Subject: linear actuator modules for our assembly stations

We assemble small pumps under contract, on stations that we build, run and repair ourselves. Each needs two motorless linear actuator modules: one open, and one with a top cover, a motor mount, and sensing for home and both limits. We want 400 such sets a year. Each should include loose spares for the sensing, and one sensor of another kind that still reads through dirt.

Each carriage travels 800 mm and carries 20 kg horizontally, reaching 600 mm/s in 0.1 s, with under 0.05 mm of lost motion. At rest it must stand 22,800 N straight down and 3,040 N along its travel.

The beds have 80 mm wide seats and M6 holes in two rows 50 mm apart, every 100 mm. Our tables sit 60 mm above the bed on four M6 screws, 50 mm square, and overhang the module, so nothing may stand higher. The covered module takes our servo: 60 mm flange, 50 mm pilot, four M5 on a 70 mm circle, shaft 30 mm long, 1.27 N m continuous, 3.8 peak. Our couplings are 48 mm long and 40 across. The open module needs a 10 h6 input shaft, 15 mm long.

Length limits are 1,150 mm open and 1,250 mm covered, without motor. Width with sensors is 140 mm at most. A set must weigh under 28 kg, or our carrier refuses the box.

The halls have dust and fine chips, and we work two shifts. Greasing twice a year is the most we accept, and our fitters must be able to change seals and bearings at our own bench. The controller has 24 V NPN inputs.

We aim at 2,600 euros a set. You are a precision machine shop. We know that your lathe takes half a metre, and that your grinder does only straight profiles and plain rounds.

The designer's answer:

**What the stations ask**

With about 1 kg of slider, 21 kg at 6 m/s² needs 126 N. The two static loads are far larger, so they size the guide and the support bearings. Speed over a metre of length sizes the drive. Heights are from the bed, and x runs from the rail's far end to the drive end.

**Decisions**

1. **A ball screw drives the slider.** A belt has to turn round a pulley under the 60 mm table. Even a 20 mm pulley moves 63 mm a turn, so 1.27 N m gives only 127 N before friction, which leaves every start to the motor's peak torque unless a gearbox is added. A screw of 20 mm lead gives 1.27 × 2π × 0.9 / 0.02 = 359 N.

2. **Lead 20, diameter 15.** A lead of 10 would need 3,600 rpm for 600 mm/s; 20 needs 1,800. The longest free span, from nut to drive bearings, is 906 mm. With a 12.3 mm root, fixed at one end and supported at the other, it whirls at about 2,800 rpm. I allow 80%, or about 2,250 rpm. The same span buckles at about 5.7 kN, 1.9 times the 3,040 N.

3. **The rail is frame and guideway in one.** The alternative is two bought guide rails and four carriages on a machined base. That buys many precise parts and still leaves a long base to mill, which works against the price. A U rail 80 wide and 30 high, in 100Cr6, carries one row of balls in each wall. Its 970 mm less the slider's 133.2 leaves 836.8 mm of travel.

4. **Four-point contact takes every direction with one row a side.** Tracks are gothic arches of R2.5 round 4.762 mm balls, 0.004 oversize, so there is no play. Downward, 34 loaded balls share 22,800 N: 22,800 / (34 × sin 45°) = 950 N each. Hertz pressure is about 3.3 GPa, against the 4.2 GPa usual for a static rating. This needs hardened tracks.

5. **The ball nut is cut in the slider.** A separate nut with a 34 mm body would leave 0.3 mm of wall to the holes in which the guide balls return. Cut directly, the ball groove leaves 7.9 mm. One circuit of 1.5 turns has 25 loaded balls and 18 in a return tube, made in two halves. Our grinder can't follow the groove, so it is turned, hardened and lapped. Axial play is set at 0.02 mm.

6. **Only the drive end holds the screw axially.** A matched pair of 7001 bearings, 12 × 28 × 8, sits in a steel housing. At the far end a 6000 bearing floats 1.5 mm clear of its plate's lip, so differences in length don't load the screw. Both end pieces have 0.4 mm of play on their dowels. The screw centres each bearing before the screws are tightened.

7. **The drive block is held below the load line.** The pull acts at 30 mm height, the two M5 screws sit at 7 and the two M4 at 16. About the block's lower edge the load makes 3,040 × 29 = 88 N m. Preloads of 6.4 and 3.9 kN a screw hold 194 N m, so the block can't tip, though the joint's top edge may begin to open.

8. **Oil and seals travel with the slider.** Each end carries an end cap that turns the balls round, an oil-filled lubricator and a rubber seal. Grease alone would leave the interval to the fitter's memory. Lubricator and seal each have a tooth that fills the screw's groove. Each cap also has a grease nipple. The seal's boss is the end buffer.

9. **The cover passes through the slider.** A channel 38 wide between the slider's ridges lets a 35 × 8 hollow section through, with 1.5 mm at each side and 2 below. It sags 0.45 mm over 970 mm; a flat 1.5 mm strip would sag 5 to 24, depending on how firmly its ends are held, with only 8.5 of room. Its screw heads end at 59.7 mm, under the table.

10. **The motor bracket is an open trough.** The longer shaft ends 18 mm from the motor's, so the coupling grips 15 mm of each, with both clamps reached from above. A sand casting in A356 suits 400 a year: a billet would mostly become chips, and a die would not pay back.

11. **Aluminium for the large pieces in which no balls run.** Cover, sensor rails, far plates and drive blocks take about 580 cm³ a set. In steel they would add 3 kg and bring the pieces as drawn to 28.2 kg, over the 28 kg limit.

12. **Sensors slide along the module's side.** Three slotted photo sensors sit on bent brackets clamped to an extruded rail, and a flag reaches down into their slots. The loose inductive switch clamps to the same rail and reads through dirt. The photo sensors take 5 to 24 V and the switch 12 to 24 V, all NPN. Each photo sensor has a four-pin plug that the user wires; the switch has a 1.5 m lead.

**Motor torque**

Acceleration takes 126 × 0.02 / (2π × 0.9) = 0.45 N m for the load and about 0.06 for the screw. With 0.17 allowed for seals and preload, the sum is about 0.7 N m against 1.27, before the motor's own rotor and the coupling.

**Making**

- Rail: milled from channel, tracks induction hardened, straightened, ground.
- Slider: milled in 16MnCr5, case hardened, tracks ground, nut lapped.
- Screw shafts: 1,034.5 and 1,065.5 mm long, twice our lathe's length, so bought finished.
- End caps and return guides: moulded in acetal. The curved ball turns repeat 3,200 times a year.
- Far plates and drive blocks: milled in 6061-T6. Housings, retainers, spacers and lock nuts: turned in C45.
- Cover and sensor rails: sawn from extrusions. Brackets, flag and switch plate: laser cut, bent where needed.
- Bought: shafts, balls, bearings, circlips, dowels, nipples, sensors, plugs, screws.

**Assembly**

1. Fit the sleeves, the return tube already filled with balls, and the strap in the slider. Fill the nut over a mandrel and the guide rows in a short loading rail.
2. Fit caps with their return guides and balls, then collars, lubricators and seals; tighten their screws to 0.3 N m.
3. Put bearing pair, spacer and lock nut on the shaft, then housing, retainer and drive block.
4. Wind the slider from the mandrel onto the thread.
5. Press the dowels into the rail, butt the loading rail on its drive end, feed slider and shaft in, and screw the block on loosely.
6. Fit far plate, bearing and circlip. Wind the slider to each end and tighten that end piece there.
7. Add bracket, sensor rail, sensors, flag and cover. Grease, run in, measure torque and play.

**Check against the brief**

- Stroke 800 mm: met, 836.8 between the stops.
- 20 kg, 600 mm/s in 0.1 s: met by calculation; whirl and idle torque to be tested.
- Lost motion 0.05 mm: 0.02 set in the nut; to be tested, since lapping varies.
- 22,800 N down: met by calculation for a centred load, at 3.3 GPa of 4.2. One off centre is still to be worked out; please tell us where yours presses.
- 3,040 N along the travel: missed. This is the bearing pair's limit, with no reserve; to be tested with the screw locked. Holding it takes about 9 N m at the screw, more than your motor's 3.8. Such a push would drive the slider away, and the modules are ordered without a motor and have no brake. A station that pushes this hard must first lock its table to the bed against the full 3,040 N, with a lock that stays shut when the power fails. Where it grips your table and bed, and how hard, is still to be worked out; the model doesn't have it.
- Bed, table, motor, coupling and shaft interfaces: met. The rail is 80 wide, with holes for M6 in rows 50 apart, every 100; the slider has four M6 on a 50 square. The bracket has a 50 H7 pilot, four M5 on a 70 circle and a 43 bore round the 40 coupling. The open module's shaft is 10 h6, 15 long.
- Height 60 mm: met; the highest fixed point is 59.7. Your motor's 60 mm flange comes level with both bed and table, so neither may reach over it.
- Length: met, 1,035 of 1,150 open and 1,114 of 1,250 covered. Width: met, 120 of 140 mm.
- Mass 28 kg: met for the set alone. The specified mass is 23.6 kg; the pieces as drawn add up to 25.2. That leaves 2.8 for the box and its packing, which have yet to be designed and weighed.
- Home and limits: met. The flag is 38 mm wide, so limit sensors 800 apart would leave only 762 of stroke. They are set 844 apart and switch 806 apart, 15 before each stop. At a limit the controller must brake at 15 m/s²: that takes 12 mm from full speed, and 3 are left for a delay of 5 ms. It needs about 1.3 N m before the motor's rotor and the coupling, against 3.8 peak.
- Loose parts: met as spares. The spare track and flag reuse the old parts' screws, and the spare sensor's bracket reuses the old clamp screws and nut plate. The switch's range on the stainless flag is to be tested.
- Greasing twice a year, dust and chips: to be tested.
- Two shifts: not shown. The life of guide, nut and bearings must be calculated from your strokes an hour, which we need from you.
- Repair at your bench: to be tested. Seals are closed rings, so an end piece and its bearings must come off first. The seal's screws also hold the end cap, which must be kept in place or its balls escape. Taking the slider off needs the loading rail and mandrel, or its balls fall out. They are not in the set; we send one of each with your first delivery, in a parcel of their own.
- 2,600 euros: not costed. The one-piece rail, the nut in the slider and the cast bracket serve it, but quotes and shop hours must be added up before release.

Two weak spots remain. The buffer is for slow overruns only: 21 kg at 600 mm/s carries 3.8 J, against an estimated 2.3 J, and the open module has no sensors fitted. Before it runs at full speed it must get limit sensors, for which its sides are tapped, or larger buffers; that choice is yours and still open. The screw also back-drives, so upright use needs a motor with a brake. The load alone turns the screw with 21 × 9.81 × 0.02 / 2π = 0.66 N m, so order the motor with a brake of at least 1.3.

design.py (build123d, millimetres) builds the pieces and their assembly, and ends with product, the parts list, where each made piece names the folder of its shop programs. Its other words: bodies: what moves as one, the first standing still; joins: how the copies of a body hold; joints: a tree, each at 0 in the pose drawn; stops: copies that meet at the end of a range; couples: gears, screws, belts and cables; cables: drawn only; order: each copy with the way it comes from, and how far; show: about six seconds of the product at work; stands: false if it is held, hung or bolted down; mounted: what a wall, door or bench holds; beside: lies by the product; carries: the load of its use; yearly: how many are made in a year; spec: the ratings, loads, sizes and flows of such a product; tools: tool points with their payload. Part 1 of 2:

FILE: design.py
"""Motorless ball-screw linear actuators on an 80 mm U rail: a bare module, a covered one, and their loose options."""

import math

from build123d import *


# Standard threads: pitch by size
PITCH = {3: 0.5, 4: 0.7, 5: 0.8, 6: 1.0}
CLEAR = {3: 3.4, 4: 4.5, 5: 5.5}  # clearance holes
LEAD_IN = 0.5

# Rail
RAIL_L, RAIL_W, RAIL_H = 970, 80, 30
RAIL_UPPER_W = 78  # above the datum bands
BAND_Z = 11.6  # top of the datum bands
RAIL_FOOT_CHAMFER, RAIL_OUTER_CHAMFER, RAIL_INNER_CHAMFER = 4, 1, 2
RELIEF = 1  # of the underside, beside the two seating strips
STRIP_W = 12
CHANNEL_W, FLOOR_Z, FLOOR_W, HAUNCH = 62, 11, 44.4, 30
HAUNCH_Z = FLOOR_Z + (CHANNEL_W - FLOOR_W) / 2 * math.tan(math.radians(HAUNCH))
BOLT_D, BOLT_BORE_D, BOLT_SEAT_Z = 7, 11, 5  # for M6 socket screws
BOLT_PITCH, BOLT_COUNT, BOLT_ROWS = 100, 10, 50
DATUM_MARK, DATUM_MARK_Y = 0.4, 14  # depth of the V lines that mark the datum faces of rail and slider
PLATE_SCREW, FOOT_SCREW = (33, 10), (33, 7)  # y, z of the M5 screws in the far end and in the drive end
WALL_SCREW = (35, 16)  # y, z of the M4 screws in the drive end
END_TAP = 9
DOWEL, DOWEL_D, DOWEL_L, DOWEL_HOLE = (12, 6), 4, 10, 6  # y, z
DOWEL_FIT, DOWEL_PLAY = 0.02, 0.4  # tight in the rail; the end pieces float on them until the screw has centred their bearings on the nut

# Ball guide: one row a side
AXIS_Z = 30
CONTACT = math.radians(45)  # of every ball on its tracks
TRACK_Y, TRACK_Z = 30.7, 22
GUIDE_BALL, FLANK_R, GUIDE_PRELOAD = 4.762, 2.5, 0.004  # gothic arches; the balls are oversize and bear at four points without play
TRACK_D = GUIDE_BALL - GUIDE_PRELOAD  # the circle that touches all four flanks
TRACK_OFFSET = (FLANK_R - TRACK_D / 2) * math.sin(CONTACT)
RAIL_TRACK_Y, SLIDER_TRACK_Y = TRACK_Y - TRACK_OFFSET, TRACK_Y + TRACK_OFFSET  # of the flanks' centres
ESCAPE_W, ESCAPE_Y = 1.8, 34.3  # the groove between the rail's flanks, in which the scoops run under the balls
FLARE_D, RAIL_FLARE, SLIDER_FLARE = 4.7, (6.3, 0.8), (5.3, 1.5)  # lead-ins of the tracks: inner diameter; mouth and length
TURN_R = 5.5
TURN_Y, RETURN_Y = TRACK_Y - TURN_R, TRACK_Y - 2 * TURN_R
BALL_WAY = 5.2  # bore of the turns and sleeves
ROW_BALLS, ROW_PITCH, TURN_BALLS, TURN_STEP = 17, 4.8, 3, 52
RETURN_HOLE, SLEEVE_D, SLEEVE_L, RIB_D, RIB_PRESS = 8, 7.4, 79.4, 1.2, 0.08
SPOOL_R, SPOOL_H, SPOOL_CONE, SPOOL_PLAY = 4.2, 7, 0.1, 0.12  # the half-round return guide

# Ball screw, right hand
SCREW_D, LEAD = 15, 20
SCREW_BALL, BALL_CIRCLE = 3.175, 15.5
ARCH_R, SCREW_PLAY = 1.65, 0.02  # the gothic arch's flanks, and the axial play
ARCH_OFFSET = (ARCH_R - SCREW_BALL / 2) * math.sin(CONTACT) - SCREW_PLAY / 8
LEAD_ANGLE = math.atan(LEAD / (math.pi * BALL_CIRCLE))
CIRCUIT_TURNS, NUT_BALLS, TUBE_BALLS = 1.5, 25, 9  # the balls under load, and those in each half of the tube
NECK_D, NECK_L, NECK_GAP = 12, 8, 2  # thread run-out before the drive block
THREAD_CHAMFER, CENTRE_D = 1, 3  # the lead-in for balls and seals, and the centre holes in both ends
JOURNAL_D, INPUT_D, INPUT_L = 12, 10, 15  # input shaft 10 h6
TAIL_D, TAIL_X, TAIL_L, TAIL_PRESS = 10, -3, 10.5, 0.01  # the far bearing floats clear of its plate's lip
CLIP_GROOVE_D, CLIP_GROOVE_W = 9.6, 1.1  # DIN 471, 10 x 1

# Slider
SLIDER_L, SLIDER_W, SLIDER_TOP, SLIDER_BOTTOM = 80, 61.5, 60, 15.2
SKIRT_W, WAIST_W, BELLY_W = 60.8, 59.5, 54  # at the tracks, above the rail, underneath
WAIST_Z = (30, 45)
SKIRT_Z = SLIDER_BOTTOM + (SKIRT_W - BELLY_W) / 2 * math.tan(math.radians(HAUNCH))
GAP_W, GAP_Z, GAP_CHAMFER, RIDGE_CHAMFER = 38, 47.5, 2, 1  # the channel between the ridges
TABLE_HOLES, TABLE_TAP = 50, 10  # four M6 on a square
NUT_BORE, NUT_RELIEF_D, NUT_END, PILOT_DEPTH = 16, 20, 11, 2
FLAG_HOLES, FLAG_Z, SLIDER_MARK_Z = 70, 36.5, 37.5
SPARE_HOLES, SPARE_Z = 20, 52
SIDE_TAP = 6  # all M3 accessory holes
POCKET_X = -LEAD / 2  # so that the screw's groove meets both ends of the slider alike, and one seal and one lubricator suit both
POCKET_L, POCKET_W, POCKET_R = 42, 32, 4.5

# Return tube, in two halves that meet under their strap
TUBE_D, TUBE_WALL, TUBE_RISE, TUBE_BEND_R, TUBE_COPE = 4.9, 0.6, 13.5, 7, 15.4  # the bore passes the balls where the bend draws it oval
TUBE_SEAT, TUBE_JOINT = 5, 0.2  # the width of the seat that each half fills, and the gap between the halves
TONGUE_X, TONGUE_W, TONGUE_Z = 16.9, 1.2, 3.8  # the pick-up tongues, from the tube's middle on the screw's axis
POCKET_Z = AXIS_Z + TUBE_RISE  # the tube lies half sunk in the pocket's floor
LEG_X = CIRCUIT_TURNS * LEAD / 2
CORNER_X = LEG_X + TUBE_RISE * math.tan(LEAD_ANGLE)  # the legs carry on the helix's tangent
TUBE_SLANT = math.degrees(math.atan2(BALL_CIRCLE / 2, CORNER_X))
STRAP_T, STRAP_W, STRAP_L, STRAP_HOLES, STRAP_FLANK, STRAP_BEND_R, STRAP_CORNER = 0.8, 11, 30, 23, 45, 1, 3
STRAP_TAP, STRAP_FREE = 5, 5  # the crest is bent so many degrees tighter than it sits, and grips the tube

# The stack on each end of the slider: end cap, lubricator, end seal
CAP_T, LUBE_T, SEAL_T, BOSS_T = 12, 8, 3, 3.6
STACK_T = CAP_T + LUBE_T + SEAL_T
SLIDER_OVERALL = SLIDER_L + 2 * (STACK_T + BOSS_T)
STACK_W, SHELF_Z, CROWN_W, CROWN_Z, STACK_R = 59, 36, 28, 45, 1.5
STACK_SCREWS, STACK_HOLE, STACK_TAP = 43.5, 6.1, 10
COLLAR_D, COLLAR_BORE, COLLAR_SEAT = 6, 4.2, 2
COLLAR_HEAD_D, COLLAR_EDGE, LUBE_HOLE = 8.5, 0.3, 8.6  # the head lies in the lubricator and bears on the cap
COLLAR_SEAT_DEPTH = 2.5  # the collar's end stays clear of the seat's floor
COLLAR_L = COLLAR_SEAT + CAP_T + LUBE_T
DRAFT, PIN_DRAFT = 0.6, 1
CAP_BORE, CAP_LIP, CAP_WALL, CAP_HUB, CAP_PILOT = 16.6, 4.3, 2.5, 21, (19.9, 1.5)
GALLERY_W, GALLERY_Z, GALLERY_LOW = 23, (17.4, 43), (30, 33.5)  # grease room in the cap
GREASE_WAY = 1.5
CAP_RECESS, CAP_RECESS_DEPTH = (22.6, 21.6, 11, 8), 2  # y, z, width, height
SHOULDER_CORE = (27.2, 30.5, 1.8, 6.4)  # y, z, width, height of the slot that cores each shoulder
WEB_CORE, WEB_CORE_DEPTH = (17.3, 22.1, 2.2, 9.6), 6  # beside each turn
SCOOP = (ESCAPE_W - 0.5, ESCAPE_Y - 0.2)  # width and outer face of the tongue that meets the balls on the turn's tangent
CAP_LIP_X = 4.3  # the lip's cheeks begin beside the scoop where they are 0.8 thick
LUBE_GRIP, LUBE_LIP, LUBE_SQUEEZE = 0.1, GUIDE_BALL + 0.3, 0.2  # it is moulded tight on the screw, in the tracks and between cap and seal
SEAL_GRIP, WIPER_T = 0.2, 1.2  # how far its lips are moulded into screw and tracks, and the thickness of the one on the screw
SEAL_LIP, SEAL_TONGUE = GUIDE_BALL + 2 * SEAL_GRIP, (ESCAPE_W + SEAL_GRIP, ESCAPE_Y + SEAL_GRIP)
BOSS_D, BOSS_BORE, BOSS_CHAMFER, HEAD_WELL = 28, 17, 1, 8.6
INLAY_T, INLAY_W, INLAY_BORE, INLAY_INSET, INLAY_R, INLAY_HOLE = 1.5, 54, 20, 1, 2, 4.2  # the seal's steel plate
SLIT_W, SLIT_Y, SLIT_H, SLIT_L = 1.2, 28.7, 6, 3  # a T slit behind each lip
NIPPLE_Z, NIPPLE_SHANK = 41, 3

# End pieces
END_W, END_Z, END_TOP_CHAMFER, END_FOOT_CHAMFER = 78, (1, 56), 1, 3  # cover and screw heads stay under the slider's top
PLATE_T, BLOCK_T = 14, 32
TAIL_BEARING = (10, 26, 8)  # 6000
PLATE_LIP, PLATE_BORE = 1.5, 20
PLATE_NOTCH, PLATE_NOTCH_DEPTH, PLATE_NOTCH_R = (27.5, 16), 5, 5
PLATE_RING, PLATE_RING_DEPTH = (30, 38), 0.5
PLATE_FACE_HOLES, FACE_TAP = (24, 26), 8
SENSOR_Z, PLATE_SIDE_X, PLATE_SIDE_STEP = 25, -6, 9
COVER_HOLES, BLOCK_COVER_X = 21, 10
BLOCK_NOTCH_X, BLOCK_NOTCH, BLOCK_NOTCH_R = (6, 24), (21, 21), 4.5
BLOCK_SIDE_HOLES = [(9, SENSOR_Z), (16, SENSOR_Z), (12.5, 42)]
BLOCK_SPARE_Y = 32
BLOCK_FIELD_X, BLOCK_FIELD, BLOCK_FIELD_R = 23, (8, 38, 0.4), 1.6  # the sunk field in its top
BRACKET_SCREWS = (27.5, 18)  # y, and z from the axis

# Support unit, along x from the rail's end
THRUST_BEARING = (12, 28, 8)  # 7001, sealed; the pair is ground to a light preload when its rings are clamped solid
BEARING_X = 8
NOSE_D, NOSE_BORE, SHOULDER_D, SHOULDER_L, SLIP = 34, 15.6, 24, 2, 0.03
FLANGE_X, FLANGE_T, RETAINER_T = 25, 6, 4  # lock nut and shaft shoulder stand 1 proud of the retainer and the screw heads
RETAINER_GAP = 0.3  # under its flange, so that its spigot bears on the outer rings even of a narrow pair
FLANGE_W, SPIGOT_D = 44, 54  # the round corners are the bracket's spigot, 54 h7
FLANGE_SEAT_W, FLANGE_SEAT_R = 44.6, 8
HOUSING_PCD, HEAD_HOLE = 44, 7.5
RETAINER_SCREW, SINK_D = (17.5, 6.5), 6.8
SPACER_X = BEARING_X + 2 * THRUST_BEARING[2]
SPACER_D, SPACER_L, SPACER_BORE, SPACER_EDGE = 16, 4, 12.1, 0.3
LOCK_X = SPACER_X + SPACER_L
LOCK_L, LOCK_FLATS, LOCK_D, LOCK_PITCH, SET_SCREW_L = 8, 18, 23, 1, 5  # M12 x 1
SET_X = 5.2  # the set screw in the nut; a key reaches it above the drive block's face while the retainer is off
INPUT_X = LOCK_X + LOCK_L

# Motor bracket, along x from the drive block; its face takes a 60 mm servo: pilot 50 H7, four M5 on a 70 circle
BRACKET_L, CAST_DRAFT, CAST_R, CAST_STOCK = 98, 1.5, 3, 3
FOOT_T, FOOT_W, FOOT_H = 22, 74, 54
HEAD_T, HEAD_W, HEAD_H = 12, 76, 59  # no lower than the rail's base
CHEEK_W, CHEEK_H, BELLY_D, CORE_D = 72, 26, 54, 43
WINDOW_W, WINDOW_Z, BLEND_R = 56, 3, 6
REGISTER_DEPTH, REGISTER_GAP, MOTOR_PILOT, MOTOR_PCD = 4.5, 28, 50, 70
MOTOR_SHAFT_L, SHAFT_GAP = 30, 18  # the user's coupling, up to 40 across and 48 long, grips 15 of each shaft, with both clamps in the window
LONG_INPUT_L = BLOCK_T + BRACKET_L - MOTOR_SHAFT_L - SHAFT_GAP - INPUT_X
BRACKET_GRIP, LUG_NOTCH, LUG_R = 13.5, (12, 20.5, 13.6), 3.5  # length, and y and z from the axis, of the notches round the screws

# Top cover
COVER_T, COVER_W, COVER_H, COVER_R, COVER_SLOT, COVER_CORNER = 1.5, 35, 8, 2, 6.5, 2
COVER_GAP = 6  # the tabs are free for this length, and spring back if a hand presses the cover onto the screw
COVER_X = (1 - PLATE_T, RAIL_L + BLOCK_COVER_X + 6)

# Sensor rail: y runs outward from the module's side
TRACK_X = (1 - PLATE_T, RAIL_L + 15)
TRACK_HOLES = (PLATE_SIDE_X, RAIL_L + BLOCK_SIDE_HOLES[0][0])
TRACK_W, TRACK_H, TRACK_BACK, TRACK_LIP, TRACK_ROOM, TRACK_MOUTH, TRACK_R, TRACK_ACCESS = 10, 16, 3, 1.8, 10.4, 5, 0.5, 6.5
NUT_PLATE = (38, 9.6, 3)

#: y runs outward from the sensor rail
HOLDER_T, HOLDER_L, HOLDER_H, HOLDER_REACH, HOLDER_HOLES, HOLDER_Z, HOLDER_CORNER = 3, 40, 29.5, 31, 30, 1, 1.5
SENSOR_Y, SENSOR_L, SENSOR_W, SENSOR_EAR, SENSOR_BODY = 18.5, 38, 24, 5, 9
SENSOR_HOLES = (-13.5, 13)  # x, and their spacing across
FORK_X, FORK_H, FORK_GAP = (-8, 4), 23, 9
PLUG_L, PLUG_W, PLUG_H, PIN_PITCH, PIN_L = 18, 22, 7, 5, 8
SENSORS = [(65, 0), (730, 180), (909, 0)]  # far limit, home, near limit: x, and which way the plug points; the flag's edges reach the limits' beams 3 beyond each end of the 800 stroke
HOLDER_Y = END_W / 2 + TRACK_W

# Flag: y runs outward from the slider's side
FLAG_T, FLAG_L, FLAG_STRIP_H, FLAG_BLADE_W, FLAG_BLADE_H, FLAG_TOP, FLAG_CORNER = 2, 78, 10, 38, 24, 9.5, 1.5
FLAG_REACH = HOLDER_Y + SENSOR_Y + FLAG_T / 2 - WAIST_W / 2

# Proximity switch on its plate
SWITCH, SWITCH_PLATE, SWITCH_FORK = (44, 22, 12), (66, 22, 3), (10, 9)  # on the sensor rail, its face stands 2.5 from the flag's blade
SWITCH_HOLE_X, SWITCH_SINK, SWITCH_CLAMP_X, CLAMP_SCREW_L = 14, (6.2, 2.5), 28, 8
LEAD_D, LEAD_Y, LEAD_SLEEVE, COIL_R, COIL_AT = 4.5, 7, 6, 72, (481, -206)

# Where things lie
MODULES = [(0, 0), (120, 265)]  # bare, covered
SLIDER_X = [397, 408]
LOOSE_TRACK, LOOSE_TRACK_TURN = (48, 125), 1
LOOSE_SENSOR, LOOSE_FLAG, LOOSE_SWITCH = (224, -118), (728, -108), (440, -98)

LOW = (Align.CENTER, Align.CENTER, Align.MIN)
SIDES = (1, -1)


def at(point, normal):
    """The place of a hole's mouth or a screw's head."""
    return Plane(origin=point, z_dir=normal).location


def across(x):
    """The sketch plane across the axis at x, in y and z."""
    return Plane.YZ.offset(x)


def both_sides(half):
    return half + [(-y, z) for y, z in reversed(half)]


def square_of(y, z):
    """Four places about the screw's axis."""
    return [(i * y, AXIS_Z + k * z) for i in SIDES for k in SIDES]


def drill_depth(size, thread):
    return thread + 2.5 * PITCH[size]


def tapped_hole(size, thread):
    """A blind tapped hole below the origin, with the tap drill's run-on."""
    with BuildPart() as hole:
        Cylinder(size / 2, thread, align=(Align.CENTER, Align.CENTER, Align.MAX))
        Cylinder((size - PITCH[size]) / 2, drill_depth(size, thread), align=(Align.CENTER, Align.CENTER, Align.MAX))
    return hole.part


def bored_hole(d, depth, lead_in=LEAD_IN):
    """A flat-bottomed hole below the origin, with its lead-in."""
    with BuildPart() as hole:
        with BuildSketch(Plane.XZ):
            Polygon((0, 0), (0, -depth), (d / 2, -depth), (d / 2, -lead_in), (d / 2 + lead_in, 0), align=None)
        revolve(axis=Axis.Z)
    return hole.part


def gothic(radius, offset):
    """Two arcs whose centres pass each other by twice the offset; the arch points along the sketch's x."""
    half = math.sqrt(radius**2 - offset**2)
    with BuildSketch() as arch:
        with BuildLine():
            for s in SIDES:
                ThreePointArc((-half, 0), (0, s * (radius - offset)), (half, 0))
        make_face()
    return arch.sketch


def ball_groove(way, grow=0.0):
    """One turn of the gothic groove about x, from +y at x = 0; way is 1 in the shaft and -1 in the nut."""
    with BuildLine() as path:
        add(Helix(LEAD, LEAD, BALL_CIRCLE / 2, mode=Mode.PRIVATE).moved(Plane.YZ.location))
    with BuildPart() as groove:
        with BuildSketch(Plane(origin=path.line @ 0, x_dir=(0, 1, 0), z_dir=path.line % 0)):
            with Locations((way * ARCH_OFFSET, 0)):
                add(gothic(ARCH_R + grow, ARCH_OFFSET))
        sweep(path=path.line, is_frenet=True)
    return groove.part


def flare(mouth, length):
    """The lead-in of a ball track, below the origin."""
    with BuildPart() as cone:
        Cone(FLARE_D / 2, mouth / 2, length, align=(Align.CENTER, Align.CENTER, Align.MAX))
    return cone.part


BASE_BOLTS = [(RAIL_L / 2 + (k - (BOLT_COUNT - 1) / 2) * BOLT_PITCH, s * BOLT_ROWS / 2) for s in SIDES for k in range(BOLT_COUNT)]
HOUSING_HOLES = square_of(*[HOUSING_PCD / 2 * math.cos(math.pi / 4)] * 2)
RETAINER_HOLES = [(s * y, AXIS_Z + s * z) for y, z in (RETAINER_SCREW, (-RETAINER_SCREW[1], RETAINER_SCREW[0])) for s in SIDES]
MOTOR_HOLES = square_of(*[MOTOR_PCD / 2 * math.cos(math.pi / 4)] * 2)
STACK_HOLES = [(s * STACK_SCREWS / 2, AXIS_Z) for s in SIDES]
STRAP_PLACE = Location((POCKET_X, 0, POCKET_Z), (0, 0, TUBE_SLANT))
STRAP_SCREWS = [(STRAP_PLACE * Pos(0, s * STRAP_HOLES / 2)).position for s in SIDES]
SLIDER_SIDE_HOLES = [(s * FLAG_HOLES / 2, WAIST_W / 2, FLAG_Z) for s in SIDES] + [(s * SPARE_HOLES / 2, SLIDER_W / 2, SPARE_Z) for s in SIDES]


def make_rail():
    """Frame and guideway in one."""
    inner, outer, band, upper = (BOLT_ROWS - STRIP_W) / 2, (BOLT_ROWS + STRIP_W) / 2, RAIL_W / 2, RAIL_UPPER_W / 2
    with BuildPart() as rail:
        with BuildSketch(across(0)):
            Polygon(*both_sides([
                (inner - RELIEF, RELIEF), (inner, 0), (outer, 0), (outer + RELIEF, RELIEF),
                (band - RAIL_FOOT_CHAMFER, RELIEF), (band, RELIEF + RAIL_FOOT_CHAMFER), (band, BAND_Z), (upper, BAND_Z + band - upper),
                (upper, RAIL_H - RAIL_OUTER_CHAMFER), (upper - RAIL_OUTER_CHAMFER, RAIL_H),
                (CHANNEL_W / 2 + RAIL_INNER_CHAMFER, RAIL_H), (CHANNEL_W / 2, RAIL_H - RAIL_INNER_CHAMFER),
                (CHANNEL_W / 2, HAUNCH_Z), (FLOOR_W / 2, FLOOR_Z)]), align=None)
            with Locations(*[(s * RAIL_TRACK_Y, TRACK_Z) for s in SIDES]):
                add(gothic(FLANK_R, TRACK_OFFSET), mode=Mode.SUBTRACT)
            with Locations((0, TRACK_Z)):
                Rectangle(2 * ESCAPE_Y, ESCAPE_W, mode=Mode.SUBTRACT)
            with Locations((DATUM_MARK_Y, RELIEF)):
                RegularPolygon(DATUM_MARK, 4, mode=Mode.SUBTRACT)
        extrude(amount=RAIL_L)
        with Locations(*[at((RAIL_L, s * TRACK_Y, TRACK_Z), (1, 0, 0)) for s in SIDES]):
            add(flare(*RAIL_FLARE), mode=Mode.SUBTRACT)
        with Locations(*[(x, y, 0) for x, y in BASE_BOLTS]):
            Cylinder(BOLT_D / 2, HAUNCH_Z, align=LOW, mode=Mode.SUBTRACT)
            with Locations((0, 0, BOLT_SEAT_Z)):
                Cylinder(BOLT_BORE_D / 2, HAUNCH_Z - BOLT_SEAT_Z, align=LOW, mode=Mode.SUBTRACT)
        ends = [(x, way, s) for x, way in ((0, -1), (RAIL_L, 1)) for s in SIDES]
        with Locations(*[at((x, s * y, z), (way, 0, 0)) for x, way, (y, z) in ((0, -1, PLATE_SCREW), (RAIL_L, 1, FOOT_SCREW)) for s in SIDES]):
            add(tapped_hole(5, END_TAP), mode=Mode.SUBTRACT)
        with Locations(*[at((RAIL_L, s * WALL_SCREW[0], WALL_SCREW[1]), (1, 0, 0)) for s in SIDES]):
            add(tapped_hole(4, END_TAP), mode=Mode.SUBTRACT)
        with Locations(*[at((x, s * DOWEL[0], DOWEL[1]), (way, 0, 0)) for x, way, s in ends]):
            add(bored_hole(DOWEL_D - DOWEL_FIT, DOWEL_HOLE), mode=Mode.SUBTRACT)
    return rail.part


def screw_shaft(input_l):
    """Ground ball screw shaft. At over a metre it is twice the lathe's length, so it is bought with its ends finished."""
    thread_end, clip, crest, centre = RAIL_L - NECK_GAP - NECK_L, TAIL_X - TAIL_BEARING[2], SCREW_D / 2, CENTRE_D / 2
    with BuildPart() as shaft:
        with BuildSketch():
            Polygon((TAIL_X, 0), (thread_end, 0), (thread_end, crest - THREAD_CHAMFER), (thread_end - THREAD_CHAMFER, crest),
                    (TAIL_X + THREAD_CHAMFER, crest), (TAIL_X, crest - THREAD_CHAMFER), align=None)
        revolve(axis=Axis.X)
        with Locations(*[(k * LEAD, 0, 0) for k in range(-1, thread_end // LEAD + 1)]):
            add(ball_groove(1), mode=Mode.SUBTRACT)
        with BuildSketch():
            tip, root, tail, point = TAIL_X - TAIL_L, CLIP_GROOVE_D / 2, (TAIL_D + TAIL_PRESS) / 2, centre / math.tan(math.radians(30))
            Polygon((tip + point, 0), (TAIL_X, 0), (TAIL_X, tail), (clip, tail), (clip, root), (clip - CLIP_GROOVE_W, root),
                    (clip - CLIP_GROOVE_W, tail), (tip + LEAD_IN, tail), (tip, tail - LEAD_IN), (tip, centre), align=None)
            collar, seat, step, end = thread_end + NECK_L, RAIL_L + BEARING_X, RAIL_L + INPUT_X, RAIL_L + INPUT_X + input_l
            Polygon((thread_end, 0), (end - point, 0), (end, centre), (end, INPUT_D / 2 - LEAD_IN), (end - LEAD_IN, INPUT_D / 2), (step, INPUT_D / 2),
                    (step, JOURNAL_D / 2 - LEAD_IN), (step - LEAD_IN, JOURNAL_D / 2), (seat, JOURNAL_D / 2), (seat, crest),
                    (collar, crest), (collar, NECK_D / 2), (thread_end, NECK_D / 2), align=None)
        revolve(axis=Axis.X)
    return shaft.part


def make_screw_shaft():
    return screw_shaft(INPUT_L)


def make_long_screw_shaft():
    """Goes with the motor bracket: its input end runs through the bracket's foot into the window."""
    return screw_shaft(LONG_INPUT_L)


# One half of the return tube, from the screw's axis under the tube's middle
MOUTH, TUBE_CORNER, TUBE_MIDDLE = Vector(LEG_X, BALL_CIRCLE / 2, 0), Vector(CORNER_X, BALL_CIRCLE / 2, TUBE_RISE), Vector(0, 0, TUBE_RISE)
LEG_WAY, BACK_WAY = (TUBE_CORNER - MOUTH).normalized(), (TUBE_MIDDLE - TUBE_CORNER).normalized()
MOUTH_PLANE = Plane(origin=MOUTH, x_dir=BACK_WAY - LEG_WAY * BACK_WAY.dot(LEG_WAY), z_dir=LEG_WAY)  # the tube bends toward its x
NUT_CENTRE = Vector(POCKET_X, 0, AXIS_Z)
TUBE_PLACES = [Pos(NUT_CENTRE) * Rot(0, 0, turn) for turn in (0, 180)]


def tube_path(end=TUBE_MIDDLE):
    with BuildLine() as path:
        FilletPolyline(MOUTH, TUBE_CORNER, end, radius=TUBE_BEND_R)
    return path.wire()


def tube_seat():
    """A half tube slides in along its leg, stands on the shoulder round the ball groove, and shuts the seat with its own width."""
    reach = 2 * TUBE_RISE
    with BuildPart() as seat:
        with BuildSketch(MOUTH_PLANE):
            with Locations((-reach / 2, 0)):
                SlotCenterToCenter(reach, TUBE_SEAT)
        sweep(path=tube_path())
        with BuildSketch(MOUTH_PLANE):
            with Locations((reach / 2, 0)):
                SlotCenterToCenter(reach, TUBE_SEAT)
        extrude(amount=reach, mode=Mode.INTERSECT)
    return seat.part


def groove_at(x):
    """The place where the screw's groove passes the slider's x, about the screw's axis."""
    return Pos(x, 0, AXIS_Z) * Rot(360 * (x - POCKET_X - LEG_X) / LEAD, 0, 0)


def make_slider():
    side, skirt, waist, gap, end = SLIDER_W / 2, SKIRT_W / 2, WAIST_W / 2, GAP_W / 2, SLIDER_L / 2
    with BuildPart() as slider:
        with BuildSketch(across(0)):
            Polygon(*both_sides([
                (BELLY_W / 2, SLIDER_BOTTOM), (skirt, SKIRT_Z), (skirt, WAIST_Z[0]), (waist, WAIST_Z[0] + skirt - waist),
                (waist, WAIST_Z[1] - side + waist), (side, WAIST_Z[1]), (side, SLIDER_TOP - RIDGE_CHAMFER), (side - RIDGE_CHAMFER, SLIDER_TOP),
                (gap + RIDGE_CHAMFER, SLIDER_TOP), (gap, SLIDER_TOP - RIDGE_CHAMFER), (gap, GAP_Z + GAP_CHAMFER), (gap - GAP_CHAMFER, GAP_Z)]), align=None)
            with Locations(*[(s * SLIDER_TRACK_Y, TRACK_Z) for s in SIDES]):
                add(gothic(FLANK_R, TRACK_OFFSET), mode=Mode.SUBTRACT)
            with Locations((waist, SLIDER_MARK_Z)):
                RegularPolygon(DATUM_MARK, 4, mode=Mode.SUBTRACT)
            with Locations(*[(s * RETURN_Y, TRACK_Z) for s in SIDES]):
                Circle(RETURN_HOLE / 2, mode=Mode.SUBTRACT)
            with Locations((0, AXIS_Z)):
                Circle(NUT_BORE / 2, mode=Mode.SUBTRACT)
        extrude(amount=end, both=True)
        with Locations(*[at((way * end, s * TRACK_Y, TRACK_Z), (way, 0, 0)) for way in SIDES for s in SIDES]):
            add(flare(*SLIDER_FLARE), mode=Mode.SUBTRACT)
        with Locations(at((end, 0, AXIS_Z), (1, 0, 0))):
            add(bored_hole(NUT_RELIEF_D, end - NUT_END), mode=Mode.SUBTRACT)
        with Locations(at((-end, 0, AXIS_Z), (-1, 0, 0))):
            add(bored_hole(NUT_RELIEF_D, PILOT_DEPTH), mode=Mode.SUBTRACT)
        with Locations(*[groove_at(POCKET_X - LEG_X + k * LEAD) for k in (-1, 0, 1)]):
            add(ball_groove(-1), mode=Mode.SUBTRACT)
        with BuildSketch(Plane.XY.offset(POCKET_Z)):
            with Locations((POCKET_X, 0)):
                RectangleRounded(POCKET_L, POCKET_W, POCKET_R)
        extrude(amount=GAP_Z - POCKET_Z, mode=Mode.SUBTRACT)
        with Locations(*TUBE_PLACES):
            add(tube_seat(), mode=Mode.SUBTRACT)
        with Locations(*STRAP_SCREWS):
            add(tapped_hole(3, STRAP_TAP), mode=Mode.SUBTRACT)
        with Locations((0, 0, SLIDER_TOP)), GridLocations(TABLE_HOLES, TABLE_HOLES, 2, 2):
            add(tapped_hole(6, TABLE_TAP), mode=Mode.SUBTRACT)
        with Locations(*[at((way * end, y, z), (way, 0, 0)) for way in SIDES for y, z in STACK_HOLES]):
            add(tapped_hole(4, STACK_TAP), mode=Mode.SUBTRACT)
            add(bored_hole(STACK_HOLE, COLLAR_SEAT_DEPTH), mode=Mode.SUBTRACT)
        with Locations(*[at((x, s * y, z), (0, s, 0)) for x, y, z in SLIDER_SIDE_HOLES for s in SIDES]):
            add(tapped_hole(3, SIDE_TAP), mode=Mode.SUBTRACT)
    return slider.part


def tube_cope():
    """The screw's room, less the tongue."""
    with BuildPart() as cope:
        Cylinder(TUBE_COPE / 2, POCKET_L, rotation=(0, 90, 0))
        with Locations((TONGUE_X, 0, TONGUE_Z)):
            Box(TONGUE_W, TUBE_COPE, TUBE_COPE, align=LOW, mode=Mode.SUBTRACT)
    return cope.part


TUBE_END = TUBE_MIDDLE - BACK_WAY * TUBE_JOINT / 2


def make_return_tube():
    """One of two halves. Its tongue dips into the screw's groove and lifts the balls out along the helix's tangent; the pair leads them back one and a half turns."""
    with BuildPart() as tube:
        with BuildSketch(MOUTH_PLANE):
            Circle(TUBE_D / 2)
            Circle(TUBE_D / 2 - TUBE_WALL, mode=Mode.SUBTRACT)
        sweep(path=tube_path(TUBE_END))
        add(tube_cope(), mode=Mode.SUBTRACT)
    return tube.part


def bent_strip(corners, radii, t):
    """The section of a bent sheet: its middle line through the corners, with these inside radii."""
    with BuildSketch() as section:
        with BuildLine():
            FilletPolyline(*corners, radius=[r + t / 2 for r in radii])
        trace(line_width=t)
    return section.sketch


STRAP_PEAK = (TUBE_D + STRAP_T) / 2 / math.cos(math.radians(STRAP_FLANK))
STRAP_KNEE = (STRAP_PEAK - STRAP_T / 2) / math.tan(math.radians(STRAP_FLANK))


def make_tube_strap():
    with BuildPart() as strap:
        with BuildSketch(across(0)):
            add(bent_strip([(-STRAP_L / 2, STRAP_T / 2), (-STRAP_KNEE, STRAP_T / 2), (0, STRAP_PEAK), (STRAP_KNEE, STRAP_T / 2), (STRAP_L / 2, STRAP_T / 2)],
                           [STRAP_BEND_R, TUBE_D / 2, STRAP_BEND_R], STRAP_T))
        extrude(amount=STRAP_W / 2, both=True)
        fillet(strap.edges().filter_by(Axis.Z), STRAP_CORNER)
        with GridLocations(0, STRAP_HOLES, 1, 2):
            Hole(CLEAR[3] / 2)
    return strap.part


def sleeve_section():
    with BuildSketch() as section:
        Circle(SLEEVE_D / 2)
        with PolarLocations((RETURN_HOLE + RIB_PRESS - RIB_D) / 2, 3, start_angle=90):
            Circle(RIB_D / 2)
        Circle(BALL_WAY / 2, mode=Mode.SUBTRACT)
    return section.sketch


def make_return_sleeve():
    """Lines a return hole; its three ribs take the press, and the end caps shut it in."""
    with BuildPart() as sleeve:
        with BuildSketch(across(0)):
            add(sleeve_section())
        extrude(amount=SLEEVE_L / 2, both=True)
    return sleeve.part


def stack_blank(thickness, lip, tongue=None):
    """The outer body of cap, lubricator or seal: x = 0 is the face toward the slider; the lips run in the rail's tracks, and the tongues in its escape grooves."""
    with BuildPart() as blank:
        with BuildSketch(across(0)) as outline:
            Polygon(*both_sides([
                (BELLY_W / 2, SLIDER_BOTTOM), (SKIRT_W / 2, SKIRT_Z), (SKIRT_W / 2, WAIST_Z[0]), (STACK_W / 2, WAIST_Z[0] + (SKIRT_W - STACK_W) / 2),
                (STACK_W / 2, SHELF_Z), (CROWN_W / 2, SHELF_Z), (CROWN_W / 2, CROWN_Z)]), align=None)
            fillet(outline.vertices().filter_by_position(Axis.Y, SHELF_Z, CROWN_Z), STACK_R)
            with Locations(*[(s * TRACK_Y, TRACK_Z) for s in SIDES]):
                Circle(lip / 2)
            with Locations(*[(s * (TRACK_Y - lip / 2), TRACK_Z) for s in SIDES]):
                Rectangle(lip, lip)
            if tongue:
                with Locations((0, TRACK_Z)):
                    Rectangle(2 * tongue[1], tongue[0])
        extrude(amount=thickness, taper=DRAFT)
    return blank.part


def core_pin(d, length):
    """A moulded hole along z, drawn toward z = 0."""
    with BuildPart() as pin:
        Cone(d / 2 + length * math.tan(math.radians(PIN_DRAFT)), d / 2, length, align=LOW)
    return pin.part


def wiper_bore(start, length, grip):
    """The screw's room in a soft piece that begins at the slider's x = start: tight all round, with a tooth that fills the ball groove."""
    with BuildPart() as room:
        with BuildSketch(across(0)):
            with Locations((0, AXIS_Z)):
                Circle(SCREW_D / 2 - grip)
        extrude(amount=length)
        with Locations(Pos(-start, 0, 0) * groove_at(start + (length - LEAD) / 2)):
            add(ball_groove(1, grow=grip), mode=Mode.SUBTRACT)
    return room.part


def gallery():
    """The grease room round the cap's hub."""
    low, top = GALLERY_Z
    with BuildSketch() as room:
        Polygon(*both_sides([(GALLERY_LOW[0] / 2, low), (GALLERY_LOW[0] / 2, GALLERY_LOW[1]), (GALLERY_W / 2, SHELF_Z), (GALLERY_W / 2, top)]), align=None)
        fillet(room.vertices(), 1)
        with Locations((0, AXIS_Z)):
            Circle(CAP_HUB / 2, mode=Mode.SUBTRACT)
    return room.sketch


def cap_recesses():
    """Coring behind the turns and in the shoulders, from the lubricator's side."""
    with BuildPart() as recesses:
        with BuildSketch(across(CAP_T)):
            with Locations(*[(s * CAP_RECESS[0], CAP_RECESS[1]) for s in SIDES]):
                RectangleRounded(*CAP_RECESS[2:], 1.5)
        extrude(amount=-CAP_RECESS_DEPTH, taper=2 * DRAFT)
        with BuildSketch(across(CAP_T)):
            with Locations(*[(s * SHOULDER_CORE[0], SHOULDER_CORE[1]) for s in SIDES]):
                RectangleRounded(*SHOULDER_CORE[2:], 0.7)
        extrude(amount=CAP_WALL - CAP_T, taper=PIN_DRAFT)
        with BuildSketch(across(CAP_T)):
            with Locations(*[(s * WEB_CORE[0], WEB_CORE[1]) for s in SIDES]):
                RectangleRounded(*WEB_CORE[2:], 0.8)
        extrude(amount=-WEB_CORE_DEPTH, taper=PIN_DRAFT)
    return recesses.part


def make_end_cap(drilled=True):
    """Scoops both rows of guide balls out of the rail and turns them round, and leads the grease from the nipple to the screw and the turns."""
    with BuildPart() as cap:
        add(stack_blank(CAP_T, CAP_LIP, SCOOP))
        with BuildSketch(across(0)):
            add(gallery())
        extrude(amount=CAP_T - CAP_WALL, taper=DRAFT, mode=Mode.SUBTRACT)
        with Locations(at((0, 0, AXIS_Z), (1, 0, 0))):
            add(core_pin(CAP_BORE, CAP_T), mode=Mode.SUBTRACT)
        with Locations(*[at((0, y, z), (1, 0, 0)) for y, z in STACK_HOLES]):
            add(core_pin(STACK_HOLE, CAP_T), mode=Mode.SUBTRACT)
        add(cap_recesses(), mode=Mode.SUBTRACT)
        with Locations(*[(0, s * TURN_Y, TRACK_Z) for s in SIDES]):
            add(turn_room(), mode=Mode.SUBTRACT)
        with BuildSketch(across(0)):
            with Locations(*[(s * (SKIRT_W + CAP_LIP - 0.2) / 2, TRACK_Z) for s in SIDES]):
                Rectangle(CAP_LIP, CAP_LIP + 0.1)
                Rectangle(CAP_LIP, SCOOP[0], mode=Mode.SUBTRACT)
        extrude(amount=CAP_LIP_X, mode=Mode.SUBTRACT)
        with BuildSketch(across(0)):
            with Locations((0, AXIS_Z)):
                Circle(CAP_PILOT[0] / 2)
                Circle(CAP_BORE / 2 + CAP_T * math.tan(math.radians(PIN_DRAFT)), mode=Mode.SUBTRACT)
        extrude(amount=-CAP_PILOT[1], taper=2 * PIN_DRAFT)
        with BuildSketch(across(-CAP_PILOT[1])):
            with Locations((0, AXIS_Z + (CAP_HUB + CAP_BORE) / 4)):
                Rectangle(2 * GREASE_WAY, CAP_HUB - CAP_BORE)
            with Locations(*[(s * (RETURN_Y + GALLERY_LOW[0] / 2 - BALL_WAY / 2) / 2, TRACK_Z) for s in SIDES]):
                Rectangle(BALL_WAY, GREASE_WAY)
        extrude(amount=CAP_PILOT[1] + GREASE_WAY, mode=Mode.SUBTRACT)
        if drilled:
            with Locations(at((CAP_T / 2, CROWN_W / 2 - NIPPLE_SHANK, NIPPLE_Z), (0, 1, 0))):
                Cylinder(NIPPLE_SHANK / 2, NIPPLE_SHANK, align=LOW, mode=Mode.SUBTRACT)
    return cap.part


def turn_room():
    """The outer wall of a turn and the seat of its return guide, about z."""
    with BuildPart() as room:
        with BuildSketch(Plane.XZ):
            with BuildLine():
                way, seat, end = BALL_WAY / 2, SPOOL_R + SPOOL_PLAY, SPOOL_H / 2 + SPOOL_PLAY
                rim = Polyline((-TURN_R, -way), (-seat, -way), (-seat, SPOOL_CONE - end), (0, -end), (0, end), (-seat, end - SPOOL_CONE), (-seat, way), (-TURN_R, way))
                ThreePointArc(rim @ 1, (-TURN_R - way, 0), rim @ 0)
            make_face()
        revolve(axis=Axis.Z)
    return room.part


def make_return_guide():
    """The inner wall of a turn."""
    with BuildPart() as guide:
        with BuildSketch(Plane.XZ):
            Polygon((0, -SPOOL_H / 2), (0, SPOOL_H / 2), (-SPOOL_R, SPOOL_H / 2 - SPOOL_CONE), (-SPOOL_R, SPOOL_CONE - SPOOL_H / 2), align=None)
        revolve(axis=Axis.Z)
        Torus(TURN_R, BALL_WAY / 2, rotation=(0, 0, 180), mode=Mode.SUBTRACT)
        split(bisect_by=Plane.YZ)
    return guide.part


def make_lubricator():
    """A soft, porous resin full of oil. It presses on the screw, in its ball groove and in both tracks, and keeps them wet."""
    thickness = LUBE_T + LUBE_SQUEEZE
    with BuildPart() as lubricator:
        add(stack_blank(thickness, LUBE_LIP))
        add(wiper_bore(SLIDER_L / 2 + CAP_T, thickness, LUBE_GRIP), mode=Mode.SUBTRACT)
        with Locations(*[at((0, y, z), (1, 0, 0)) for y, z in STACK_HOLES]):
            add(core_pin(LUBE_HOLE, thickness), mode=Mode.SUBTRACT)
    return lubricator.part


INLAY_OUTLINE = both_sides([(INLAY_W / 2, SLIDER_BOTTOM + INLAY_INSET), (INLAY_W / 2, SHELF_Z - INLAY_INSET),
                            (CROWN_W / 2 - INLAY_INSET, SHELF_Z - INLAY_INSET), (CROWN_W / 2 - INLAY_INSET, CROWN_Z - INLAY_INSET)])


def make_seal_plate():
    """The end seal's steel back. It lies on the collars and under the screws' heads."""
    with BuildPart() as plate:
        with BuildSketch(across(0)) as flat:
            Polygon(*INLAY_OUTLINE, align=None)
            fillet(flat.vertices(), INLAY_R)
            with Locations((0, AXIS_Z)):
                Circle(INLAY_BORE / 2, mode=Mode.SUBTRACT)
            with Locations(*STACK_HOLES):
                Circle(INLAY_HOLE / 2, mode=Mode.SUBTRACT)
        extrude(amount=INLAY_T)
    return plate.part


def seal_blank():
    """The seal's outer face: the boss, with its bore down to the wiper, and the wells for the screws' heads."""
    top, wiper = SEAL_T + BOSS_T, INLAY_T + WIPER_T
    with BuildPart() as blank:
        add(stack_blank(SEAL_T, SEAL_LIP, SEAL_TONGUE))
        with BuildSketch(Plane.XY.offset(AXIS_Z)):
            Polygon((SEAL_T, 0), (top, 0), (top, BOSS_D / 2 - BOSS_CHAMFER), (top - BOSS_CHAMFER, BOSS_D / 2 - 0.1), (SEAL_T, BOSS_D / 2), align=None)
        revolve(axis=Axis((0, 0, AXIS_Z), (1, 0, 0)))
        with Locations(at((top, 0, AXIS_Z), (-1, 0, 0))):
            add(core_pin(BOSS_BORE, top - wiper), mode=Mode.SUBTRACT)
        with Locations(*[at((SEAL_T, y, z), (-1, 0, 0)) for y, z in STACK_HOLES]):
            add(core_pin(HEAD_WELL, SEAL_T - INLAY_T), mode=Mode.SUBTRACT)
    return blank.part


def make_end_seal():
    """Rubber, bonded to the seal plate. Its lips wipe the screw, its ball groove and both tracks; its boss is the buffer at the end of the stroke."""
    with BuildPart() as seal:
        add(seal_blank())
        add(wiper_bore(SLIDER_L / 2 + CAP_T + LUBE_T, SEAL_T, SEAL_GRIP), mode=Mode.SUBTRACT)
        with BuildSketch(across(0)) as room:
            Polygon(*INLAY_OUTLINE, align=None)
            fillet(room.vertices(), INLAY_R)
            with Locations((0, AXIS_Z)):
                Circle(INLAY_BORE / 2, mode=Mode.SUBTRACT)
                Circle(BOSS_BORE / 2)
        extrude(amount=INLAY_T, mode=Mode.SUBTRACT)
        with BuildSketch(across(0)):
            with Locations(*[(s * SLIT_Y, TRACK_Z) for s in SIDES]):
                SlotOverall(SLIT_H, SLIT_W, rotation=90)
            with Locations(*[(s * (SLIT_Y + SLIT_L / 2), TRACK_Z) for s in SIDES]):
                SlotOverall(SLIT_L, SLIT_W)
        extrude(amount=SEAL_T, mode=Mode.SUBTRACT)
    return seal.part


def make_collar():
    """A hollow dowel that clocks cap and lubricator. Through its head a seal screw, at 0.3 N m, clamps the cap to the slider and spares the lubricator."""
    with BuildPart() as collar:
        with BuildSketch(across(0)):
            Circle(COLLAR_D / 2)
        extrude(amount=COLLAR_L)
        chamfer(collar.edges().sort_by(Axis.X)[0], COLLAR_EDGE)
        with BuildSketch(across(COLLAR_L)):
            Circle(COLLAR_HEAD_D / 2)
        extrude(amount=-LUBE_T)
        with Locations(at((COLLAR_L, 0, 0), (1, 0, 0))):
            Hole(COLLAR_BORE / 2)
    return collar.part


END_OUTLINE = both_sides([(END_W / 2 - END_FOOT_CHAMFER, END_Z[0]), (END_W / 2, END_Z[0] + END_FOOT_CHAMFER),
                          (END_W / 2, END_Z[1] - END_TOP_CHAMFER), (END_W / 2 - END_TOP_CHAMFER, END_Z[1])])
PLATE_SIDE_HOLES = [(PLATE_SIDE_X, SENSOR_Z + k * PLATE_SIDE_STEP) for k in (-1, 0, 1)]


def make_far_plate():
    """Carries the floating bearing; x = 0 lies on the rail's end."""
    with BuildPart() as plate:
        with BuildSketch(across(0)):
            Polygon(*END_OUTLINE, align=None)
            with Locations((0, AXIS_Z)):
                Circle(PLATE_BORE / 2, mode=Mode.SUBTRACT)
            with Locations(*[(s * PLATE_SCREW[0], PLATE_SCREW[1]) for s in SIDES]):
                Circle(CLEAR[5] / 2, mode=Mode.SUBTRACT)
        extrude(amount=-PLATE_T)
        with BuildSketch(across(-PLATE_T)):
            with Locations(*[(s * END_W / 2, 0) for s in SIDES]):
                RectangleRounded(END_W - 2 * PLATE_NOTCH[0], 2 * PLATE_NOTCH[1], PLATE_NOTCH_R)
        extrude(amount=PLATE_NOTCH_DEPTH, mode=Mode.SUBTRACT)
        with BuildSketch(across(0)):
            with Locations((0, AXIS_Z)):
                Circle(PLATE_RING[1] / 2)
                Circle(PLATE_RING[0] / 2, mode=Mode.SUBTRACT)
        extrude(amount=-PLATE_RING_DEPTH, mode=Mode.SUBTRACT)
        with Locations(at((-PLATE_T, 0, AXIS_Z), (-1, 0, 0))):
            add(bored_hole(TAIL_BEARING[1], PLATE_T - PLATE_LIP), mode=Mode.SUBTRACT)
        with Locations(*[at((0, s * DOWEL[0], DOWEL[1]), (1, 0, 0)) for s in SIDES]):
            add(bored_hole(DOWEL_D + DOWEL_PLAY, DOWEL_HOLE), mode=Mode.SUBTRACT)
        with Locations(*[at((-PLATE_T, s * PLATE_FACE_HOLES[0], PLATE_FACE_HOLES[1]), (-1, 0, 0)) for s in SIDES],
                       *[(-PLATE_T / 2, s * COVER_HOLES / 2, END_Z[1]) for s in SIDES]):
            add(tapped_hole(4, FACE_TAP), mode=Mode.SUBTRACT)
        with Locations(*[at((x, s * END_W / 2, z), (0, s, 0)) for x, z in PLATE_SIDE_HOLES for s in SIDES]):
            add(tapped_hole(3, SIDE_TAP), mode=Mode.SUBTRACT)
    return plate.part


BLOCK_FACE_HOLES = [(s * BRACKET_SCREWS[0], AXIS_Z + BRACKET_SCREWS[1]) for s in SIDES] + [(s * BLOCK_SPARE_Y, AXIS_Z) for s in SIDES]
BLOCK_LEG_HOLES = [(s * BRACKET_SCREWS[0], AXIS_Z - BRACKET_SCREWS[1]) for s in SIDES]


def make_drive_block():
    """Carries the support unit and the motor bracket; x = 0 lies on the rail's end."""
    with BuildPart() as block:
        with BuildSketch(across(0)):
            Polygon(*END_OUTLINE, align=None)
            for size, (y, z) in ((5, FOOT_SCREW), (4, WALL_SCREW)):  # right through, so that a straight driver reaches the screws
                with Locations(*[(s * y, z) for s in SIDES]):
                    Circle(CLEAR[size] / 2, mode=Mode.SUBTRACT)
        extrude(amount=BLOCK_T)
        with BuildSketch():
            with Locations(*[(sum(BLOCK_NOTCH_X) / 2, s * END_W / 2) for s in SIDES]):
                RectangleRounded(BLOCK_NOTCH_X[1] - BLOCK_NOTCH_X[0], END_W - 2 * BLOCK_NOTCH[0], BLOCK_NOTCH_R)
            with Locations(*[(sum(BLOCK_NOTCH_X) / 2, s * END_W / 2) for s in SIDES]):
                Rectangle(BLOCK_NOTCH_X[1] - BLOCK_NOTCH_X[0], BLOCK_NOTCH_R)
        extrude(amount=BLOCK_NOTCH[1], mode=Mode.SUBTRACT)
        with BuildSketch(across(FLANGE_X)):
            with Locations((0, AXIS_Z)):
                RectangleRounded(FLANGE_SEAT_W, FLANGE_SEAT_W, FLANGE_SEAT_R)
        extrude(amount=BLOCK_T - FLANGE_X, mode=Mode.SUBTRACT)
        with BuildSketch(Plane.XY.offset(END_Z[1])):
            with Locations((BLOCK_FIELD_X, 0)):
                RectangleRounded(*BLOCK_FIELD[:2], BLOCK_FIELD_R)
        extrude(amount=-BLOCK_FIELD[2], mode=Mode.SUBTRACT)
        with Locations(at((FLANGE_X, 0, AXIS_Z), (1, 0, 0))):
            add(bored_hole(NOSE_D, FLANGE_X), mode=Mode.SUBTRACT)
        with BuildSketch(across(BLOCK_T)):
            with Locations(*BLOCK_LEG_HOLES):
                Circle(4 / 2)
        extrude(amount=BLOCK_NOTCH_X[1] - BLOCK_T - 1, mode=Mode.SUBTRACT)
        with Locations(*[at((0, s * DOWEL[0], DOWEL[1]), (-1, 0, 0)) for s in SIDES]):
            add(bored_hole(DOWEL_D + DOWEL_PLAY, DOWEL_HOLE), mode=Mode.SUBTRACT)
        with Locations(*[at((FLANGE_X, y, z), (1, 0, 0)) for y, z in HOUSING_HOLES], *[at((BLOCK_T, y, z), (1, 0, 0)) for y, z in BLOCK_FACE_HOLES],
                       *[(BLOCK_COVER_X, s * COVER_HOLES / 2, END_Z[1]) for s in SIDES]):
            add(tapped_hole(4, FACE_TAP), mode=Mode.SUBTRACT)
        with Locations(*[at((x, s * END_W / 2, z), (0, s, 0)) for x, z in BLOCK_SIDE_HOLES for s in SIDES]):
            add(tapped_hole(3, SIDE_TAP), mode=Mode.SUBTRACT)
    return block.part


def on_axis(places):
    return [(y, z - AXIS_Z) for y, z in places]

def make_bearing_housing():
    """Holds the angular contact pair; its nose runs close round the shaft and keeps chips off the bearings' seals."""
    nose, seat, end = (NOSE_D - SLIP) / 2, THRUST_BEARING[1] / 2, FLANGE_X + FLANGE_T
    with BuildPart() as housing:
        with BuildSketch():
            Polygon((0, NOSE_BORE / 2), (BEARING_X - SHOULDER_L, NOSE_BORE / 2), (BEARING_X - SHOULDER_L, SHOULDER_D / 2), (BEARING_X, SHOULDER_D / 2),
                    (BEARING_X, seat), (end - LEAD_IN, seat), (end, seat + LEAD_IN), (end, (SPIGOT_D - SLIP) / 2), (FLANGE_X, (SPIGOT_D - SLIP) / 2),
                    (FLANGE_X, nose), (LEAD_IN, nose), (0, nose - LEAD_IN), align=None)
        revolve(axis=Axis.X)
        Box(2 * end, FLANGE_W, FLANGE_W, mode=Mode.INTERSECT)
        with BuildSketch(across(FLANGE_X)):
            with Locations(*on_axis(HOUSING_HOLES)):
                Circle(CLEAR[4] / 2)
            with Locations(*on_axis(RETAINER_HOLES)):
                Circle(3 / 2)
        extrude(amount=FLANGE_T, mode=Mode.SUBTRACT)
    return housing.part


def make_retainer():
    """Clamps the pair's outer rings; its round corners centre the motor bracket."""
    spigot, corner, face, end = (THRUST_BEARING[1] - SLIP) / 2, (SPIGOT_D - SLIP) / 2, FLANGE_X + FLANGE_T + RETAINER_GAP, FLANGE_X + FLANGE_T + RETAINER_T
    with BuildPart() as retainer:
        with BuildSketch():
            Polygon((SPACER_X, SHOULDER_D / 2), (end, SHOULDER_D / 2), (end, corner - LEAD_IN), (end - LEAD_IN, corner), (face, corner),
                    (face, spigot), (SPACER_X + LEAD_IN, spigot), (SPACER_X, spigot - LEAD_IN), align=None)
        revolve(axis=Axis.X)
        Box(2 * end, FLANGE_W, FLANGE_W, mode=Mode.INTERSECT)
        with Locations(*[at((end, y, z), (1, 0, 0)) for y, z in on_axis(HOUSING_HOLES)]):
            Hole(HEAD_HOLE / 2)
        with Locations(*[at((end, y, z), (1, 0, 0)) for y, z in on_axis(RETAINER_HOLES)]):
            CounterSinkHole(CLEAR[3] / 2, SINK_D / 2, counter_sink_angle=90)
    return retainer.part


def make_spacer():
    """Between the lock nut and the inner rings."""
    with BuildPart() as spacer:
        with BuildSketch(across(0)):
            Circle(SPACER_D / 2)
            Circle(SPACER_BORE / 2, mode=Mode.SUBTRACT)
        extrude(amount=SPACER_L)
        chamfer(spacer.edges().filter_by(GeomType.CIRCLE), SPACER_EDGE)
    return spacer.part


SET_WAY = Vector(0, 1, 1).normalized()


def make_lock_nut():
    """Preloads the pair; a set screw through one corner locks it."""
    with BuildPart() as nut:
        with BuildSketch(across(0)):
            Circle(LOCK_D / 2)
        extrude(amount=LOCK_L)
        chamfer(nut.edges().filter_by(GeomType.CIRCLE), LEAD_IN)
        Box(2 * LOCK_L, LOCK_FLATS, LOCK_FLATS, mode=Mode.INTERSECT)
        with Locations(at((0, 0, 0), (1, 0, 0))):
            Hole(JOURNAL_D / 2)
        with Locations(at((SET_X, 0, 0), SET_WAY)):
            Cylinder(3 / 2, LOCK_D / 2, align=LOW, mode=Mode.SUBTRACT)
    return nut.part


def bracket_blank():
    """The casting without its core, drafted up and down from the axis, with stock on both ends; the cheeks blend into the motor's flange."""
    window, start, end = BRACKET_L - HEAD_T - FOOT_T, FOOT_T / 2, BRACKET_L - HEAD_T / 2
    with BuildPart() as blank:
        with BuildSketch():
            with Locations(((start + end) / 2, 0)):
                Rectangle(end - start, CHEEK_W)
        extrude(amount=CHEEK_H / 2 + 2 * BLEND_R, both=True, taper=CAST_DRAFT)
        with BuildSketch(Plane.XZ):
            with Locations(*[(BRACKET_L / 2 - HEAD_T + 1, s * (CHEEK_H + HEAD_H) / 2) for s in SIDES]):
                RectangleRounded(BRACKET_L, HEAD_H, BLEND_R)
        extrude(amount=CHEEK_W, both=True, mode=Mode.SUBTRACT)
        fillet(blank.edges().filter_by(lambda e: e.length > window / 2 and abs(abs(e.center().Z) - CHEEK_H / 2) < 0.01 and abs(e.center().Y) > 1), CAST_R)
        with BuildSketch(across(start)):
            Circle((BELLY_D - 1) / 2)
            Rectangle(BELLY_D, BELLY_D, align=(Align.CENTER, Align.MIN), mode=Mode.SUBTRACT)
        extrude(amount=end - start)
        for x0, x1, width, height in ((-CAST_STOCK, FOOT_T, FOOT_W, FOOT_H), (BRACKET_L - HEAD_T, BRACKET_L + CAST_STOCK, HEAD_W, HEAD_H)):
            with BuildSketch():
                with Locations(((x0 + x1) / 2, 0)):
                    Rectangle(x1 - x0, width)
            extrude(amount=height / 2, both=True, taper=CAST_DRAFT)
        fillet(blank.edges().filter_by(Axis.X).filter_by(lambda e: abs(e.center().Z) > FOOT_H / 2 - 0.1), CAST_R)
        fillet(blank.edges().filter_by(Axis.X).filter_by(lambda e: abs(e.center().Z + CHEEK_H / 2) < 0.01 and abs(e.center().Y) < BELLY_D / 2), CAST_R)
        with BuildSketch(Plane.XY.offset(WINDOW_Z)):
            with Locations((FOOT_T + window / 2, 0)):
                RectangleRounded(window - 2, WINDOW_W, 2 * CAST_R)
        extrude(amount=CHEEK_H / 2 + BLEND_R, taper=-CAST_DRAFT, mode=Mode.SUBTRACT)
        fillet(blank.edges().filter_by_position(Axis.Z, WINDOW_Z - 0.01, WINDOW_Z + 0.01), CAST_R)
    return blank.part


def make_motor_bracket():
    """A sand-cast trough, open on top for both of the coupling's clamps."""
    with BuildPart() as bracket:
        add(bracket_blank())
        Box(BRACKET_L, 2 * HEAD_W, 2 * HEAD_H, align=(Align.MIN, Align.CENTER, Align.CENTER), mode=Mode.INTERSECT)
        with BuildSketch(across(0)):
            Circle(CORE_D / 2)
        extrude(amount=BRACKET_L, mode=Mode.SUBTRACT)
        with Locations(at((0, 0, 0), (-1, 0, 0))):
            add(bored_hole(SPIGOT_D, REGISTER_DEPTH), mode=Mode.SUBTRACT)
        Box(2 * REGISTER_DEPTH, REGISTER_GAP, HEAD_H, mode=Mode.SUBTRACT)
        with Locations(at((BRACKET_L, 0, 0), (1, 0, 0))):
            add(bored_hole(MOTOR_PILOT, REGISTER_DEPTH), mode=Mode.SUBTRACT)
        with BuildSketch(across(BRACKET_L - HEAD_T)):
            with Locations(*on_axis(MOTOR_HOLES)):
                Circle(5 / 2)
        extrude(amount=HEAD_T, mode=Mode.SUBTRACT)
        with BuildSketch(across(0)):  # through both flanges, so that a straight driver reaches the screws
            with Locations(*on_axis(square_of(*BRACKET_SCREWS))):
                Circle(CLEAR[4] / 2)
        extrude(amount=BRACKET_L, mode=Mode.SUBTRACT)
        for way in SIDES:
            with BuildSketch(Plane.XY.offset(way * LUG_NOTCH[2])):
                with Locations(*[(BRACKET_GRIP + LUG_NOTCH[0] / 2, s * (LUG_NOTCH[1] + FOOT_W / 4)) for s in SIDES]):
                    RectangleRounded(LUG_NOTCH[0], FOOT_W / 2, LUG_R)
            extrude(amount=way * FOOT_H / 2, mode=Mode.SUBTRACT)
    return bracket.part


COVER_SCREWS = [(x, s * COVER_HOLES / 2) for x in (-PLATE_T / 2, RAIL_L + BLOCK_COVER_X) for s in SIDES]


def cover_section():
    with BuildSketch() as section:
        with Locations((0, COVER_T - COVER_H / 2)):
            RectangleRounded(COVER_W, COVER_H, COVER_R)
            RectangleRounded(COVER_W - 2 * COVER_T, COVER_H - 2 * COVER_T, COVER_R - COVER_T, mode=Mode.SUBTRACT)
    return section.sketch


def make_top_cover():
    """A flat hollow extrusion that passes between the slider's ridges; at each end only its top wall goes on, as a tab. z = 0 lies on the end pieces."""
    with BuildPart() as cover:
        with BuildSketch(across(COVER_X[0])):
            add(cover_section())
        extrude(amount=COVER_X[1] - COVER_X[0])
        with BuildSketch():
            with Locations((RAIL_L / 2, 0)):
                Rectangle(2 * RAIL_L, 2 * COVER_W)
                Rectangle(RAIL_L - 2 * COVER_GAP, 2 * COVER_W, mode=Mode.SUBTRACT)
        extrude(amount=-COVER_H, mode=Mode.SUBTRACT)
        with BuildSketch():
            with Locations((sum(COVER_X) / 2, 0)):
                RectangleRounded(COVER_X[1] - COVER_X[0], COVER_W, COVER_CORNER)
        extrude(amount=COVER_H, both=True, mode=Mode.INTERSECT)
        with BuildSketch():
            with Locations(*COVER_SCREWS):
                SlotOverall(COVER_SLOT, CLEAR[4])
        extrude(amount=COVER_T, mode=Mode.SUBTRACT)
    return cover.part
